Hand-over after the visit to the wheel-alignment chain

Their garages see cars with bent or sagged front ends whose camber or caster can't be brought back into limits. They want a replacement upper ball joint that also corrects the alignment. It joins the upper control arm to the steering knuckle. They expect 20,000 a year and want a factory cost under 15 euros.

**What it fits**
- Arm: steel, 9 to 12 mm thick, with the 44.5 mm round hole left when the old joint is pressed out. Flat faces round the hole: 80 mm across below, 58 mm above.
- Knuckle: 19 mm thick, with a 1:6 tapered hole, 17 mm wide at the upper face. Its nut is M12 x 1.25, tightened to 61 N m.
- Upper and lower joints are 420 mm apart.

**What it must do**
- Change camber or caster by at least 1.25 degrees each way.
- Be set from above the arm, in the car, with hand tools, and hold its setting. Their torque wrenches stop at 220 N m.
- Tilt at least 22 degrees every way and turn freely for steering.
- Carry 6.7 kN sideways at the peaks and 2 kN along the stud, either way.
- Hold the stud against a 25 kN pull.
- Turn with 1 to 6 N m when new, and move no more than 0.2 mm along the stud under 1 kN.

**Room and mass**
- At most 30 mm above the arm.
- At most 55 mm from the arm's underside to the knuckle's upper face.
- At most 1 kg.

**Surroundings**
- -40 to 100 °C, road salt, spray and grit. Nobody will grease it after fitting.

**Design reasoning**

**What the alignment and the road ask for**

1. **Movement.** Over 420 mm, 1.25 degrees needs 420 x tan 1.25° = 9.2 mm at the ball. I take 11 mm, which gives 1.5 degrees.

2. **Loads.** The worst case is 6.7 kN sideways at the ball. With the ball 11 mm off its fixing, that also tries to turn the setting with 6.7 x 11 = 74 N m.

**Moving the ball without moving the arm**

3. **One offset housing.** The ball's socket and a threaded post are one piece, with their axes 11 mm apart. Turning the post in the arm carries the ball round a circle. Two nested eccentrics would set camber and caster separately, but they don't fit. At 4.6 mm each, with a 20 mm post and 2 mm walls, the inner one is 33.2 mm and the outer 46.4 mm across. The hole is 44.5 mm.

4. **A plate for the arm.** A flanged plate has a 44.3 mm boss for the hole and a 20 mm bore for the post's 19.8 mm shank. The boss is 8.5 mm high, so the clamp closes on a 9 mm arm. The housing's shoulder sweeps a 68.6 mm circle, so the flange is 72.5 mm. It is 7.5 mm thick, in tempered 42CrMo4. A 12 mm flange in milder steel would add about 135 g and pass 1 kg.

**Holding the setting**

5. **Clamp force.** I set the top nut at 200 N m, inside the garages' wrench. On the 3/4-16 UNF post this gives about 200 / (0.2 x 0.01905) = 52 kN, before the self-locking nut's own drag comes off. The thread relief, 16.8 mm across, has 222 mm²: about 240 MPa. On a 12 mm arm the 10.2 mm hole in the post's end reaches into the nut. About 40 kN is left there, on some 150 mm²: about 265 MPa. The post is C45 tempered to about 30 HRC.

6. **Friction and teeth.** All of the shoulder's contact lies at least 10.8 mm from the post's axis. At a friction of 0.15 it holds at least 0.15 x 52 x 10.8 = 84 N m against 74. A toothed washer, keyed on two flats of the post, adds to this. Its 96 teeth have 0.15 mm lands and meet the arm over 3.25 mm: 52 kN on 47 mm² is about 1,100 MPa, so they bite.

7. **Tipping.** About the shoulder's nearest edge, side and axial loads together tip the housing with 6.7 x 18 + 2 x 23.3 = 167 N m. The clamp resists with 52 x 12.3 = 640 N m.

8. **A thin nut.** It is 10.7 mm high, and the post ends 25 mm above a 9 mm arm. With the same 3.3 mm of post beyond the nut on a 12 mm arm, a full nut, about 16.3 mm high, would bring that to 30.6 mm. A 10 mm hex key in the post's end turns the housing and holds it while the nut runs down.

**A ball that pivots without rattling**

9. **Stud.** The ball is 26.94 mm in a 27 mm seat. The neck is 14.5 mm: 6,700 N x 12.7 mm / 299 mm³ is about 285 MPa, before the effect of its rounds. The 17 mm shank sees as much at the knuckle's face. A 16 mm neck at the same tilt would need a wider mouth and cut the seat that resists pull-out from 120 to 94 mm², before its grease grooves. The stud is 16MnCr5, with a hard case on ball and neck over a tough core.

10. **Steel toward the stud.** One 100Cr6 ring is both bearing and retainer. Its 23.4 mm throat holds the ball. At 25 kN its seat sees over 200 MPa, too much for plastic. Making one ring do both jobs saves a cover plate, which serves the cost aim.

11. **Plastic behind the ball.** A PA6-GF30 cup is pressed on the ball by a disc spring and takes up wear. The spring is 1.65 mm high as fitted and gives about 1,500 N. A coil spring for that force needs about 5 mm wire, and four turns are 20 mm high when solid, which would put the knuckle 64 mm below the arm instead of 46.

12. **A support washer.** The spring's large edge lies at a radius of 15.75 mm, but the cup's flat back ends at 15.4 mm. A bought 32 x 22 x 2 mm washer carries the force across.

13. **A rolled lip.** The housing's 2.2 mm lip is rolled 60 degrees over the ring's back. A screwed cap would need a thread and a lock. At an inner radius of 4 mm the outer skin stretches 1.1 / 5.1 = 22%, so the lip must stay soft.

**Keeping grit out for life**

14. **Boot.** A chloroprene boot sits in a groove of the housing and on a 17 mm seat of the stud, 0.6 mm a side tight on both, with a wire ring over each end. Its wall folds up inside itself and unrolls as the stud tilts. A 20 mm shoulder on the stud keeps the collar out of the neck.

**Making it at 20,000 a year**

- Housing: forged and normalised, turned in offset jaws, flats milled, hexagon broached, post and shoulder hardened and tempered, zinc plated. From bar it would take about 1 kg of steel for a piece of under 0.3 kg. Forging asks for draft and machining stock.
- Flanged plate: forged, turned on both sides, quenched and tempered, zinc plated.
- Serrated washer: turned from bar, keyed hole and teeth milled, hardened, plated, and baked against hydrogen. One V cutter must make all the teeth.
- Ball stud: cold headed, thread rolled, neck turned, case-hardened, ground, phosphated.
- Bearing ring: turned from tube, grooves milled, hardened, ground, edges broken.
- Crown bearing: injection moulded, with draft and grooves open along the pull.
- Boot: injection moulded and cured, parting at its widest line.
- Boot rings: coiled smaller than they sit, then coated.
- Bought: disc spring, support washer, 3/4-16 jam nut, M12 x 1.25 flange nut. Both nuts are self-locking.

**Order of assembly**

1. Stand the housing socket up. Drop in the disc spring, small edge first, then the support washer and the crown bearing.
2. Grease, and put in the stud.
3. Press the bearing ring to its step, which sets the spring's squeeze.
4. Roll the lip. Check torque, play and swing.
5. Push on the boot and wind in both rings.
6. Add the plate, the washer with its teeth down, and the top nut.
7. Run on the flange nut.

**Check against the brief**

- Camber or caster, 1.25 degrees: met, 1.5. The two are coupled, and the ball is always 11 mm off centre, so there is no neutral setting: 0.5 degrees of camber brings 1.4 of caster. The buyer must say whether that suits their cars.
- Setting from above, 220 N m: met, with a 10 mm key and 200 N m. The washer's play on the flats allows about 2 degrees of turn either way before the teeth can hold the post.
- Holding the setting: to be tested. The sum rests on an assumed friction, and a locking drag of about 26 N m in the nut would use up its margin. That drag must be put in before release; if the sum then fails, the washer needs a closer fit on the flats.
- Arm and knuckle fit: missed as drawn. The flange and washer suit the flat faces and arms of 9 to 12 mm, but a sharp lower edge of the hole fouls the 0.5 mm fillet at the boss's root. The root needs an undercut, or the buyer must agree to breaking that edge by 0.5 mm. On an arm under 8.5 mm the washer would land on the boss.
- Tilt, 22 degrees: met, 25 at the ring. I expect the boot to touch the housing's lip from about 21 degrees, so its wear is to be tested, and its fold moved clear if it chafes.
- 6.7 kN sideways, 2 kN axial: to be tested, above all in fatigue. The shoulder's land is only 1.5 mm wide on its near side, and I expect slight local yielding in the post's root fillet. Fatigue there and at the stud's neck, notches included, must be worked out first; a larger fillet needs a wider head.
- 25 kN pull-out: to be tested. My estimate is at least 29 kN.
- Turning torque, 1 to 6 N m: missed by part of a lot. I estimate 2.6 to 5.1 for middle sizes, but over 7 at the tight end. The assembly check must sort these out. To end the miss, the sizes that set the spring's squeeze need closer tolerances, or support washers picked by thickness.
- 0.2 mm under 1 kN: to be tested. Settled preload is estimated at 1,100 N. Harder pushes can move the ball about 0.4 mm, until the spring is flat.
- Height above the arm, 30 mm: met, 25 at most.
- Arm to knuckle, 55 mm: met, 46.
- Mass, 1 kg: met, 880 g.
- Temperature, salt, sealing and life without regreasing: to be tested.
- Cost, 15 euros: not costed; quotes are still to be had. The forgings, the double-duty ring, the moulded cup and the bought parts serve it.

design.py (build123d, millimetres) builds the pieces and their assembly, and ends with product, the parts list, where each made piece names the folder of its shop programs. Its other words: bodies: what moves as one, the first standing still; joins: how the copies of a body hold; joints: a tree, each at 0 in the pose drawn; holds_by: the pair that keeps a setting, or hand, or load; flexible: thin and springy; stops: copies that meet at the end of a range; followers: pushed along until they touch; order: each copy with the way it comes from, and how far; show: about six seconds of the product at work; stands: false if it is held, hung or bolted down; mounted: what a wall, door or bench holds; set: formed after fitting; comes_out: pulls right out; bends: pressed aside as the other moves; part_of: the larger machine; in_place: wound, tied or threaded where it sits; carries: the load of its use; yearly: how many are made in a year; spec: the ratings, loads, sizes and flows of such a product; turn: leaves its place by turning.

FILE: design.py
"""Adjustable front upper ball joint: the ball lies off the post, so turning the housing sets camber and caster."""
from math import cos, pi, radians, sin, sqrt, tan

from build123d import *

# Housing, stud, bearings and boot have their origin at the ball's centre.
OFFSET = 11  # ball to post: 1.5 degrees over a knuckle of 420
BALL_Z = 60.5  # ball's centre above the stud's tip
SEAT_D = 27
PLAY = 0.06  # comes off the ball; pressing the ring in takes 0.02 of it
TILT = 25  # each way

# Ball stud
BALL_D = SEAT_D - PLAY
POLE_Z = 13  # flat on top of the ball
NECK_D, NECK_R, NECK_Z = 14.5, 2.5, -14.5
SHANK_D, SHANK_Z = 17, -16.2  # the boot's collar runs here
STOP_D, STOP_H, STOP_R = 20, 0.7, 0.4  # shoulder that keeps the collar out of the neck
TAPER_D, TAPER_Z, TAPER = 15, -32.5, 6  # small end of the 1:6 taper for the knuckle
TAPER_TOP = TAPER_Z + (SHANK_D - TAPER_D) * TAPER
STUD_D, STUD_PITCH = 12, 1.25  # ISO 261 M12 x 1.25
RUNOUT_D, RUNOUT_Z, BLEND_R, STUD_THREAD_Z = 11.1, -35, 1.5, -36.5
TIP_AF, TIP_L, TIP_LEAD = 8, 5, 1.2  # hexagon for an 8 mm spanner

# Housing
SHOULDER_Z, FLOOR_Z = 18, 14
HEAD_D, HEAD_H = 46.6, 1  # bears on the plate, over a 45 degree buttress
GROOVE_D, GROOVE_Z = 43, 12.5  # takes the boot's bead
RIB_D, RIB_H = 45.2, 1.5
BORE_D, RING_D, RING_TOP = 32.2, 35, 3  # bore, and the bearing ring's seat with its step
LIP_Z, LIP_T, LIP_L = -3.5, 2.2, 5.1  # root, thickness and straight length of the lip
LIP_R, LIP_ANGLE = 4, 60  # inner radius and angle once rolled
LIP_END_R = 1.5  # rounds the lip's end toward the boot
JOURNAL_D, JOURNAL_L, ROOT_R = 19.8, 8, 0.6
RELIEF_D, RELIEF_W, FLAT_R = 16.8, 3, 0.76  # round thread relief, and the flats' run-out in it
POST_D, POST_PITCH, POST_L = 19.05, 25.4 / 16, 41.5  # ASME B1.1 3/4-16 UNF
POST_AF, POST_LEAD = 16, 1.2  # two flats key the washer
HEX_AF, HEX_L = 10.1, 8  # 10.08 once plated (ISO 4762: 10.025 to 10.175), for the ISO 2936 10 mm key that turns and holds the post
PILOT_D, PILOT_L, PILOT_SINK, PILOT_POINT = 10.2, 11.5, 12, 140  # drilled deeper than the socket for its chips

# Bearings and spring
RING_FIT, RING_LEAD, MOUTH_Z = 0.05, 1, -8.6  # the ring's interference, lead-in and lower face
GREASE_D, GREASE_DEPTH = 3.175, 0.4  # grease grooves
CROWN_GROOVES, RING_GROOVES, GROOVE_SLANT = 5, 3, 16
SPRING_OD, SPRING_ID, SPRING_T = 31.5, 16.3, 1.25  # DIN 2093 B 31.5
SPRING_H = 1.65  # as fitted; it is 2.15 high when free, and presses with about 1500 N
SUPPORT_OD, SUPPORT_ID, SUPPORT_T = 32, 22, 2  # DIN 988 S 22 x 32, spreads the spring's force over the crown bearing
CROWN_D, CROWN_FOOT, CROWN_HOLE, DRAFT = BORE_D - 0.2, 4, 20.5, 0.5  # slides in the bore, which backs it against the ball's wedging

# Flanged plate and serrated washer
FLANGE_D, FLANGE_T, EDGE = 72.5, 7.5, 0.5
BOSS_D, BOSS_H = 44.3, 8.5  # for the bore of a control arm 9 to 12 thick
PLATE_BORE, BORE_LEAD = 20, 0.8
WASHER_D, WASHER_T, WASHER_BEVEL = 51, 8, (2.5, 1.3)
TEETH, TOOTH_LAND = 96, 0.15
TEETH_D = 43  # where the teeth run out
HUB_D, HUB_H, HUB_R = 34, 5.5, 0.8  # keeps the washer from dishing under the nut's 52 kN
SINK_D, SINK_H = 34.5, 6  # room for the hub in the plate's boss
KEY_D, KEY_AF, KEY_R = 20, 16.4, 3.5  # clears the post's corners by 0.13

# Boot and its rings
WAIST = (25.3, -1.8)  # radius and height
BELL = [(23.9, 13), (24.9, 8), WAIST, (23, -10.5), (17.4, -18.5)]
WALL, STRETCH = 1.8, 0.6  # moulded so much a side under its seats; with the rings the bead presses with 1.3 bar, the collar with 4
RIDGE_R = 0.45  # on the mould's parting line
BEAD_D, BEAD_Z, BEAD_H = 49.4, 17.8, 1.9
COLLAR_LIP_D, COLLAR_LIP_H, COLLAR_Z, DISH = 28.8, 1.1, -21, 0.8  # the dished lip lies on the knuckle
COLLAR_D, FOLD_D, FOLD_Z, FOLD_R, FOLD_T = 22, 30, -17.2, 8, 1.4  # the wall folds back up into the bell, and unrolls as the stud tilts
WIRE_D, WIRE_PITCH, WIRE_TURNS = 0.9, 1, 2
SMALL_WIRE_D, SMALL_PITCH = 0.8, 0.85
BITE = 0.1  # of the rings into the rubber
BIG_R, SMALL_R = BELL[0][0] + WIRE_D / 2 - BITE, (COLLAR_D + SMALL_WIRE_D) / 2 - BITE
SMALL_Z = (FOLD_Z + COLLAR_Z + COLLAR_LIP_H + DISH / 2 - SMALL_PITCH * WIRE_TURNS) / 2  # in the middle of the collar's groove

# Nuts, only run on, as the joint is sold; both lock by a deformed thread
JAM_AF, JAM_H, JAM_GAP, JAM_SINK = 28.6, 10.7, 6.5, 0.6  # ASME B18.2.2 jam nut; its 0.56 d of thread is at 0.4 of yield under 200 N m
NUT_AF, NUT_H, NUT_Z = 18, 12, 4.7  # DIN 6927
NUT_FLANGE_D, NUT_FLANGE_T, NUT_CONE, NUT_EDGE_R = 26, 1.8, 20, 0.8
KNUCKLE_T = 19  # where the flange nut seats, with 3 of thread in hand

STUD_TURN, NUT_TURN, BIG_TURN, SMALL_TURN = 25, 35, 200, 90
PLATE_Z = BALL_Z + SHOULDER_Z
WASHER_Z = PLATE_Z + FLANGE_T + BOSS_H
JAM_Z = WASHER_Z + WASHER_T + JAM_GAP
RELIEF_Z = SHOULDER_Z + JOURNAL_L
POST_Z = SHOULDER_Z + POST_L
HEAD_Z = SHOULDER_Z - HEAD_H
FLANK_Z = HEAD_Z - (HEAD_D - GROOVE_D) / 2
SPRING_Z = FLOOR_Z - SPRING_H
CROWN_Z = SPRING_Z - SUPPORT_T
HEEL_Z = LIP_Z - LIP_R * tan(radians(LIP_ANGLE / 2))
GREASE_R = (SEAT_D - GREASE_D) / 2 + GREASE_DEPTH


def corner(sketch, r, z):
    """The corner of a section that lies nearest to a radius and a height."""
    return sketch.vertices().sort_by_distance((r, z, 0))[0]


def make_housing(rolled=True):
    """Socket and offset post in one. Before it is rolled, the lip stands straight."""
    outer, relief_z, pilot_z = RING_D / 2 + LIP_T, RELIEF_Z + RELIEF_W / 2, POST_Z - PILOT_L
    with BuildPart() as housing:
        with BuildSketch(Plane.XZ) as socket:
            Polygon((0, FLOOR_Z), (BORE_D / 2, FLOOR_Z), (BORE_D / 2, RING_TOP), (RING_D / 2, RING_TOP), (RING_D / 2, LIP_Z),
                    (outer, LIP_Z), (RIB_D / 2, GROOVE_Z - RIB_H), (RIB_D / 2, GROOVE_Z),
                    (GROOVE_D / 2, GROOVE_Z), (GROOVE_D / 2, FLANK_Z), (HEAD_D / 2, HEAD_Z),
                    (HEAD_D / 2, SHOULDER_Z), (0, SHOULDER_Z), align=None)
            with BuildLine():
                root = ((RING_D + LIP_T) / 2, LIP_Z)
                if rolled:
                    JernArc(root, (0, -1), LIP_R + LIP_T / 2, -LIP_ANGLE)
                else:
                    PolarLine(root, LIP_L, -90)
            trace(line_width=LIP_T)
            fillet(corner(socket, outer, LIP_Z - LIP_L), LIP_END_R)
        revolve(axis=Axis.Z)
        with BuildSketch(Plane.XZ.shift_origin((-OFFSET, 0, 0))) as post:
            Polygon((0, SHOULDER_Z), (JOURNAL_D / 2, SHOULDER_Z), (JOURNAL_D / 2, RELIEF_Z - EDGE), (POST_D / 2, RELIEF_Z + EDGE),
                    (POST_D / 2, POST_Z), (PILOT_D / 2, POST_Z), (PILOT_D / 2, pilot_z),
                    (0, pilot_z - PILOT_D / 2 / tan(radians(PILOT_POINT / 2))), align=None)
            with Locations(((RELIEF_D + RELIEF_W) / 2, relief_z)):
                Circle(RELIEF_W / 2, mode=Mode.SUBTRACT)
            chamfer(corner(post, POST_D / 2, POST_Z), POST_LEAD)
            chamfer(corner(post, PILOT_D / 2, POST_Z), (PILOT_SINK - PILOT_D) / 2)
        revolve(axis=Axis((-OFFSET, 0, 0), (0, 0, 1)))
        shoulder = housing.faces().filter_by(Plane.XY).sort_by(SortBy.AREA)[-1]
        fillet(shoulder.inner_wires().edges(), ROOT_R)
        with BuildSketch(Plane.XZ.shift_origin((-OFFSET, 0, relief_z))):
            with GridLocations(POST_AF + POST_D, 0, 2, 1):
                RectangleRounded(POST_D, POST_L, FLAT_R, align=(Align.CENTER, Align.MIN))
        extrude(amount=POST_D, both=True, mode=Mode.SUBTRACT)
        with BuildSketch(Plane((-OFFSET, 0, POST_Z))):
            RegularPolygon(HEX_AF / 2, 6, major_radius=False, rotation=30)
        extrude(amount=-HEX_L, mode=Mode.SUBTRACT)
    return housing.part


def make_ball_stud():
    ball, tip = BALL_D / 2, TIP_L - BALL_Z
    with BuildPart() as stud:
        with BuildSketch(Plane.XZ) as section:
            Polygon((0, tip), (STUD_D / 2 - TIP_LEAD, tip), (STUD_D / 2, tip + TIP_LEAD), (STUD_D / 2, STUD_THREAD_Z),
                    (RUNOUT_D / 2, STUD_THREAD_Z), (RUNOUT_D / 2, RUNOUT_Z), (TAPER_D / 2, TAPER_Z), (SHANK_D / 2, TAPER_TOP),
                    (SHANK_D / 2, SHANK_Z), (STOP_D / 2, SHANK_Z), (STOP_D / 2, SHANK_Z + STOP_H),
                    (NECK_D / 2, NECK_Z), (NECK_D / 2, 0), (0, 0), align=None)
            Circle(ball)
            with Locations((0, POLE_Z)):
                Rectangle(BALL_D, 2 * BALL_Z, align=(Align.MIN, Align.MAX), mode=Mode.INTERSECT)
            fillet([corner(section, NECK_D / 2, -sqrt(ball**2 - NECK_D**2 / 4)), corner(section, NECK_D / 2, NECK_Z)], NECK_R)
            fillet([corner(section, RUNOUT_D / 2, RUNOUT_Z), corner(section, TAPER_D / 2, TAPER_Z)], BLEND_R)
            fillet([corner(section, SHANK_D / 2, SHANK_Z), corner(section, STOP_D / 2, SHANK_Z)], STOP_R)
        revolve(axis=Axis.Z)
        with Locations((0, 0, -BALL_Z)):
            add(hexagon(TIP_AF, TIP_L + TIP_LEAD, reach=0.6))
    return stud.part


def mouth_radius(z):
    """The cone that the neck lies on at full tilt."""
    return ((NECK_D + PLAY) / 2 - z * sin(radians(TILT))) / cos(radians(TILT))


def make_bearing_ring():
    outer = (RING_D + RING_FIT) / 2
    nose = outer - (HEEL_Z - MOUTH_Z) * tan(radians(LIP_ANGLE))
    with BuildPart() as ring:
        with BuildSketch(Plane.XZ) as section:
            Polygon((mouth_radius(0), 0), (mouth_radius(MOUTH_Z), MOUTH_Z), (nose, MOUTH_Z), (outer, HEEL_Z), (outer, RING_TOP - RING_LEAD),
                    (outer - EDGE, RING_TOP), (SEAT_D / 2, RING_TOP), (SEAT_D / 2, 0), align=None)
            fillet(corner(section, outer, HEEL_Z), LIP_R)
            Circle(SEAT_D / 2, mode=Mode.SUBTRACT)
            fillet(section.vertices().sort_by(Axis.X)[0], NECK_R)  # the seat runs out in a round that the neck nests on
        revolve(axis=Axis.Z)
        with PolarLocations(0, RING_GROOVES), Locations(Rot(0, GROOVE_SLANT, 0) * Pos(GREASE_R, 0, 0)):
            Cylinder(GREASE_D / 2, SEAT_D, mode=Mode.SUBTRACT)
    return ring.part


def make_crown_bearing():
    # The cup that the spring presses on the ball
    slope = tan(radians(DRAFT))
    top = CROWN_D / 2 - slope * (CROWN_Z - CROWN_FOOT)
    with BuildPart() as crown:
        with BuildSketch(Plane.XZ) as section:
            Polygon((CROWN_HOLE / 2, CROWN_FOOT), (CROWN_D / 2, CROWN_FOOT), (top, CROWN_Z), (CROWN_HOLE / 2, CROWN_Z), align=None)
            chamfer(corner(section, top, CROWN_Z), EDGE)
            Circle(SEAT_D / 2, mode=Mode.SUBTRACT)
        revolve(axis=Axis.Z)
        with BuildSketch():
            with Locations((GREASE_R, 0)):
                Circle(GREASE_D / 2)
        groove = revolve(axis=-Axis.Y, revolution_arc=75, mode=Mode.PRIVATE)
        with PolarLocations(0, CROWN_GROOVES):
            add(groove, mode=Mode.SUBTRACT)
    return crown.part


def make_disc_spring():
    # Its small edge bears on the socket's floor and its large edge on the support washer
    with BuildPart() as spring:
        with BuildSketch(Plane.XZ):
            Polygon((SPRING_ID / 2, SPRING_H - SPRING_T), (SPRING_OD / 2, 0), (SPRING_OD / 2, SPRING_T), (SPRING_ID / 2, SPRING_H), align=None)
        revolve(axis=Axis.Z)
    return spring.part


def make_support_washer():
    with BuildPart() as washer:
        with BuildSketch():
            Circle(SUPPORT_OD / 2)
        extrude(amount=SUPPORT_T)
        Hole(SUPPORT_ID / 2)
    return washer.part


def make_flanged_plate():
    top = FLANGE_T + BOSS_H
    floor = top - SINK_H
    with BuildPart() as plate:
        with BuildSketch(Plane.XZ) as section:
            Polygon((PLATE_BORE / 2, 0), (FLANGE_D / 2, 0), (FLANGE_D / 2, FLANGE_T), (BOSS_D / 2, FLANGE_T),
                    (BOSS_D / 2, top), (SINK_D / 2, top), (SINK_D / 2, floor), (PLATE_BORE / 2, floor), align=None)
            chamfer([corner(section, FLANGE_D / 2, 0), corner(section, FLANGE_D / 2, FLANGE_T),
                     corner(section, BOSS_D / 2, top), corner(section, SINK_D / 2, top), corner(section, PLATE_BORE / 2, floor)], EDGE)
            chamfer(corner(section, PLATE_BORE / 2, 0), BORE_LEAD)
            fillet([corner(section, BOSS_D / 2, FLANGE_T), corner(section, SINK_D / 2, floor)], EDGE)
        revolve(axis=Axis.Z)
    return plate.part


def tooth_height(r):
    """The 90 degree grooves deepen toward the rim, so that the teeth are pointed all along."""
    return pi * r / TEETH - TOOTH_LAND / 2


def make_serrated_washer():
    rim, high = WASHER_D / 2, tooth_height(TEETH_D / 2)
    with BuildPart() as vee:
        with BuildSketch(Plane.YZ.offset(TEETH_D / 2)):
            Polygon((-2 * high, -high), (2 * high, -high), (0, high), align=None)
        extrude(amount=rim + EDGE - TEETH_D / 2, dir=(1, 0, pi / TEETH))
        with Locations((TEETH_D / 2, 0)):
            Cone(2 * high, 0, 2 * high, arc_size=180, rotation=(0, 0, 90), align=(Align.CENTER, Align.MIN, Align.CENTER))
    with BuildPart() as washer:
        with BuildSketch(Plane.XZ) as section:
            Polygon((0, -HUB_H), (HUB_D / 2, -HUB_H), (HUB_D / 2, 0), (rim, 0), (rim, WASHER_T - WASHER_BEVEL[1]),
                    (rim - WASHER_BEVEL[0], WASHER_T), (0, WASHER_T), align=None)
            chamfer(corner(section, HUB_D / 2, -HUB_H), EDGE)
            fillet(corner(section, HUB_D / 2, 0), HUB_R)
        revolve(axis=Axis.Z)
        with BuildSketch() as key:
            Circle(KEY_D / 2)
            Rectangle(KEY_AF, WASHER_D, mode=Mode.INTERSECT)
            fillet([v for v in key.vertices() if abs(v.Y) > KEY_R], KEY_R)
        extrude(amount=WASHER_T, both=True, mode=Mode.SUBTRACT)
        with PolarLocations(0, TEETH):
            add(vee.part, mode=Mode.SUBTRACT)
    return washer.part


def make_boot():
    neck, foot_z = BELL[0][0], BELL[-1][1]
    lip_z, bead_z = COLLAR_Z + COLLAR_LIP_H, BEAD_Z - BEAD_H
    bore, bead = SHANK_D / 2 - STRETCH, GROOVE_D / 2 - STRETCH
    foot, arch, valley = (FOLD_D / 2, foot_z), (COLLAR_D / 2, FOLD_Z + FOLD_T), ((FOLD_D / 2 + BELL[-1][0]) / 2, foot_z + FOLD_T)
    inside = [(RIB_D / 2, GROOVE_Z), *[(r - WALL, z) for r, z in BELL[1:-1]], valley]
    with BuildPart() as boot:
        with BuildSketch(Plane.XZ) as section:
            with BuildLine():
                Spline(*BELL)
                Line(BELL[-1], foot)
                RadiusArc(foot, (COLLAR_D / 2, FOLD_Z), -FOLD_R)
                Polyline((COLLAR_D / 2, FOLD_Z), (COLLAR_D / 2, lip_z + DISH / 2), (COLLAR_LIP_D / 2, lip_z), (COLLAR_LIP_D / 2, COLLAR_Z),
                         (bore, COLLAR_Z + DISH), (bore, SHANK_Z), (STOP_D / 2, SHANK_Z), arch)
                RadiusArc(arch, valley, FOLD_R + FOLD_T)
                Spline(*inside)
                Polyline(inside[0], (bead, GROOVE_Z), (bead, FLANK_Z), (HEAD_D / 2, HEAD_Z), (HEAD_D / 2, BEAD_Z),
                         (BEAD_D / 2, BEAD_Z), (BEAD_D / 2, bead_z), (neck, bead_z), BELL[0])
            make_face()
            fillet([corner(section, *BELL[-1]), corner(section, *foot), corner(section, *arch)], WALL)
            fillet([corner(section, r, z) for r, z in ((BEAD_D / 2, BEAD_Z), (BEAD_D / 2, bead_z), (COLLAR_LIP_D / 2, COLLAR_Z),
                                                       (COLLAR_LIP_D / 2, lip_z), (bore, SHANK_Z), (bore, COLLAR_Z + DISH), valley)], EDGE)
            with Locations(WAIST):
                Circle(RIDGE_R)
        revolve(axis=Axis.Z)
    return boot.part


def wire_ring(radius, wire, pitch):
    with BuildPart() as ring:
        with BuildLine():
            coil = Helix(pitch, pitch * WIRE_TURNS, radius)
        with BuildSketch(Plane(coil @ 0, z_dir=coil % 0)):
            Circle(wire / 2)
        sweep(is_frenet=True)
    return ring.part


def make_large_ring():
    return wire_ring(BIG_R, WIRE_D, WIRE_PITCH)


def make_small_ring():
    # It lies in the fold
    return wire_ring(SMALL_R, SMALL_WIRE_D, SMALL_PITCH)


def hexagon(across, height, reach=0.57):
    """A hexagon for a spanner, its corners bevelled at 30 degrees."""
    with BuildPart() as body:
        with BuildSketch():
            RegularPolygon(across / 2, 6, major_radius=False)
        extrude(amount=height)
        with BuildSketch(Plane.XZ):
            face, corners = 0.48 * across, reach * across
            drop = (corners - face) * tan(radians(30))
            Polygon((0, 0), (face, 0), (corners, drop), (corners, height - drop), (face, height), (0, height), align=None)
        revolve(axis=Axis.Z, mode=Mode.INTERSECT)
    return body.part


def make_top_nut():
    with BuildPart() as nut:
        add(hexagon(JAM_AF, JAM_H))
        Hole(POST_D / 2)
        chamfer(nut.edges().filter_by(GeomType.CIRCLE).sort_by(SortBy.RADIUS)[:2], JAM_SINK)
    return nut.part


def make_flange_nut():
    with BuildPart() as nut:
        add(hexagon(NUT_AF, NUT_H))
        with BuildSketch(Plane.XZ) as flange:
            rim, edge_z = NUT_FLANGE_D / 2, NUT_H - NUT_FLANGE_T
            Polygon((0, NUT_H), (rim, NUT_H), (rim, edge_z), (0, edge_z - rim * tan(radians(NUT_CONE))), align=None)
            fillet([corner(flange, rim, NUT_H), corner(flange, rim, edge_z)], NUT_EDGE_R)
        revolve(axis=Axis.Z)
        Hole(STUD_D / 2)
    return nut.part


if __name__ == "__main__":
    ball = Location((OFFSET, 0, BALL_Z))
    assembly = Compound(children=[
        Location((0, 0, PLATE_Z)) * make_flanged_plate(),  # Flanged plate-1
        ball * make_housing(),  # Housing-1
        ball * Location((0, 0, SPRING_Z)) * make_disc_spring(),  # Disc spring-1
        ball * Location((0, 0, CROWN_Z)) * make_support_washer(),  # Support washer-1
        ball * make_crown_bearing(),  # Crown bearing-1
        ball * Location((0, 0, 0), STUD_TURN) * make_ball_stud(),  # Ball stud-1
        ball * make_bearing_ring(),  # Bearing ring-1
        ball * make_boot(),  # Boot-1
        ball * Location((0, 0, BELL[0][1] + WIRE_D / 2), BIG_TURN) * make_large_ring(),  # Large boot ring-1
        ball * Location((0, 0, SMALL_Z), SMALL_TURN) * make_small_ring(),  # Small boot ring-1
        Location((0, 0, WASHER_Z)) * make_serrated_washer(),  # Serrated washer-1
        Location((0, 0, JAM_Z)) * make_top_nut(),  # Top nut-1
        Location((OFFSET, 0, NUT_Z), NUT_TURN) * make_flange_nut(),  # Flange nut-1
    ])

UP, DOWN, CENTRE = [0, 0, 1], [0, 0, -1], [OFFSET, 0, BALL_Z]
CLAMP = 360 * JAM_GAP / POST_PITCH
DRAW = 360 * (BALL_Z + TAPER_TOP - KNUCKLE_T - NUT_Z - NUT_H) / STUD_PITCH
product = {
    "name": "Adjustable front upper ball joint",
    "yearly": 20000,
    "part_of": "car front suspension",
    "stands": False,
    "mounted": ["Flanged plate-1"],  # the control arm lies round the boss, clamped between flange and washer

    "pieces": {
        "Flanged plate": {"folder": "flanged_plate", "material": "alloy steel 42CrMo4", "finish": "zinc steel"},
        "Housing": {"folder": "housing", "material": "steel C45", "finish": "zinc steel", "set": True,
                    "threads": [{"male": True, "d": POST_D, "pitch": POST_PITCH, "from": [-OFFSET, 0, RELIEF_Z + RELIEF_W], "to": [-OFFSET, 0, POST_Z]}]},
        "Crown bearing": {"folder": "crown_bearing", "material": "PA6-GF30", "finish": "#d8d0b8 plastic"},
        "Ball stud": {"folder": "ball_stud", "material": "case-hardening steel 16MnCr5", "finish": "#625e57 steel",
                      "threads": [{"male": True, "d": STUD_D, "pitch": STUD_PITCH, "from": [0, 0, TIP_L - BALL_Z], "to": [0, 0, STUD_THREAD_Z]}]},
        "Bearing ring": {"folder": "bearing_ring", "material": "bearing steel 100Cr6", "finish": "steel"},
        "Boot": {"folder": "boot", "material": "rubber CR", "finish": "black rubber"},
        "Large boot ring": {"folder": "large_ring", "material": "spring steel", "finish": "#5a3026 paint", "flexible": True},
        "Small boot ring": {"folder": "small_ring", "material": "spring steel", "finish": "black paint", "flexible": True},
        "Serrated washer": {"folder": "serrated_washer", "material": "alloy steel 42CrMo4", "finish": "zinc steel"},
        "Disc spring": {"bought": "disc spring DIN 2093 B 31.5 x 16.3 x 1.25, free height 2.15", "material": "spring steel", "finish": "blackened steel"},
        "Support washer": {"bought": "support washer DIN 988 S 22 x 32 x 2", "material": "spring steel", "finish": "steel"},
        "Top nut": {"bought": "hex jam nut 3/4-16 UNF grade 8, prevailing torque", "material": "steel C45", "finish": "zinc steel",
                    "threads": [{"male": False, "d": POST_D, "pitch": POST_PITCH, "from": [0, 0, 0], "to": [0, 0, JAM_H]}]},
        "Flange nut": {"bought": "flange nut DIN 6927 M12x1.25 class 10, prevailing torque", "material": "steel C45", "finish": "zinc steel",
                       "threads": [{"male": False, "d": STUD_D, "pitch": STUD_PITCH, "from": [0, 0, 0], "to": [0, 0, NUT_H]}]},
    },
    "bodies": {
        "plate": ["Flanged plate-1"],
        # The crown bearing floats on its spring, 0.4 up and 0.5 down, and the boot's collar follows the stud; both stand with the housing
        "housing": ["Housing-1", "Disc spring-1", "Support washer-1", "Crown bearing-1", "Bearing ring-1", "Boot-1", "Large boot ring-1"],
        "stud": ["Ball stud-1", "Small boot ring-1"],  # the ring clamps the boot's collar on the stud, which may spin inside both
        "washer": ["Serrated washer-1"],
        "top nut": ["Top nut-1"],
        "flange nut": ["Flange nut-1"],
    },
    "joins": [["Bearing ring-1", "Housing-1", "press"],
              ["Housing-1", "Bearing ring-1", "stake"],  # the lip is rolled all round
              ["Large boot ring-1", "Boot-1", "clamp"],
              ["Boot-1", "Housing-1", "clamp"]],  # by its own stretch and the large ring, behind a rib, with no screw
    "joints": [
        # Held through the arm, by the shoulder's friction and the keyed washer's teeth; while the nut is eased the housing also has end play
        {"name": "align", "type": "hinge", "on": "plate", "moves": "housing", "at": [0, 0, PLATE_Z], "axis": UP, "holds_by": ["Housing-1", "Flanged plate-1"]},
        # With no arm the washer lands on the boss; an arm ends this travel 0.5 to 3.5 sooner
        {"name": "clamp", "type": "screw", "on": "housing", "moves": "top nut", "at": [0, 0, JAM_Z], "axis": DOWN, "pitch": POST_PITCH,
         "range": [360 * (JAM_Z - BALL_Z - POST_Z) / POST_PITCH, CLAMP], "comes_out": True},
        {"name": "float", "type": "slide", "on": "housing", "moves": "washer", "at": [0, 0, WASHER_Z], "axis": UP, "range": [0, JAM_GAP]},
        # The disc spring presses the crown bearing on the ball: about 5 N m in moly grease. The stud spins without end
        {"name": "ball", "type": "ball", "on": "housing", "moves": "stud", "at": CENTRE, "axis": UP,
         "range": {"tilt": [-TILT, TILT], "lean": [-TILT, TILT], "turn": [-180, 180]}, "holds_by": ["Crown bearing-1", "Ball stud-1"]},
        # It ends against the steering knuckle
        {"name": "draw", "type": "screw", "on": "stud", "moves": "flange nut", "at": [OFFSET, 0, NUT_Z], "axis": UP, "pitch": STUD_PITCH,
         "range": [360 * (TIP_L - NUT_Z - NUT_H) / STUD_PITCH, DRAW], "comes_out": True},
    ],
    "stops": [{"joint": "clamp", "at": CLAMP, "between": ["Top nut-1", "Serrated washer-1"]},
              {"joint": "float", "at": 0, "between": ["Serrated washer-1", "Flanged plate-1"]},
              {"joint": "float", "at": JAM_GAP, "between": ["Serrated washer-1", "Top nut-1"]},
              *[{"joint": way, "at": end, "between": ["Ball stud-1", "Bearing ring-1"]} for way in ("ball.tilt", "ball.lean") for end in (-TILT, TILT)]],
    "followers": [{"joint": "float", "between": ["Serrated washer-1", "Flanged plate-1"], "toward": -1}],
    "bends": [["Boot-1", "Ball stud-1"], ["Boot-1", "Small boot ring-1"]],  # the boot's wall folds as its collar and ring tilt with the stud
    "carries": [{"on": ["Ball stud-1"], "newtons": 2000}],
    "spec": {"size": [73, 72.5, 120], "grams": 880, "mates": [["Ball stud-1", "M12x1.25"]],
             "loads": [{"on": "Ball stud-1", "newtons": 6700, "way": [1, 0, 0], "at": CENTRE},
                       {"joint": "clamp", "newton_metres": 200}, {"joint": "draw", "newton_metres": 61}]},
    "order": [
        {"put": ["Housing-1"]},
        {"put": ["Disc spring-1"], "from": DOWN, "travel": 30},
        {"put": ["Support washer-1"], "from": DOWN, "travel": 30},
        {"put": ["Crown bearing-1"], "from": DOWN, "travel": 30},
        {"put": ["Ball stud-1"], "from": DOWN, "travel": 30},  # with 8 g of moly grease
        {"put": ["Bearing ring-1"], "from": DOWN, "travel": 70},  # pressed to its step against the spring; then the lip is rolled
        {"put": ["Boot-1"], "from": DOWN, "travel": 85},
        {"put": ["Large boot ring-1", "Small boot ring-1"], "in_place": "opened"},
        {"put": ["Flanged plate-1"], "from": UP, "travel": 45},
        {"put": ["Serrated washer-1"], "from": UP, "travel": 35},
        {"put": ["Top nut-1"], "from": UP, "travel": 15},
        {"put": ["Flange nut-1"], "from": DOWN, "travel": 20},
    ],
    "show": [
        {"move": {"draw": DRAW}, "seconds": 0.7},
        {"move": {"align": 360}, "seconds": 1.7},
        {"move": {"clamp": CLAMP}, "seconds": 0.8},
        {"move": {"ball.tilt": 15}, "seconds": 0.6},
        {"move": {"ball.tilt": -15, "ball.turn": 40}, "seconds": 1},
        {"move": {"ball.tilt": 0, "ball.lean": 15, "ball.turn": -40}, "seconds": 0.8},
        {"move": {"ball.lean": 0, "ball.turn": 0}, "seconds": 0.6},
    ],
}
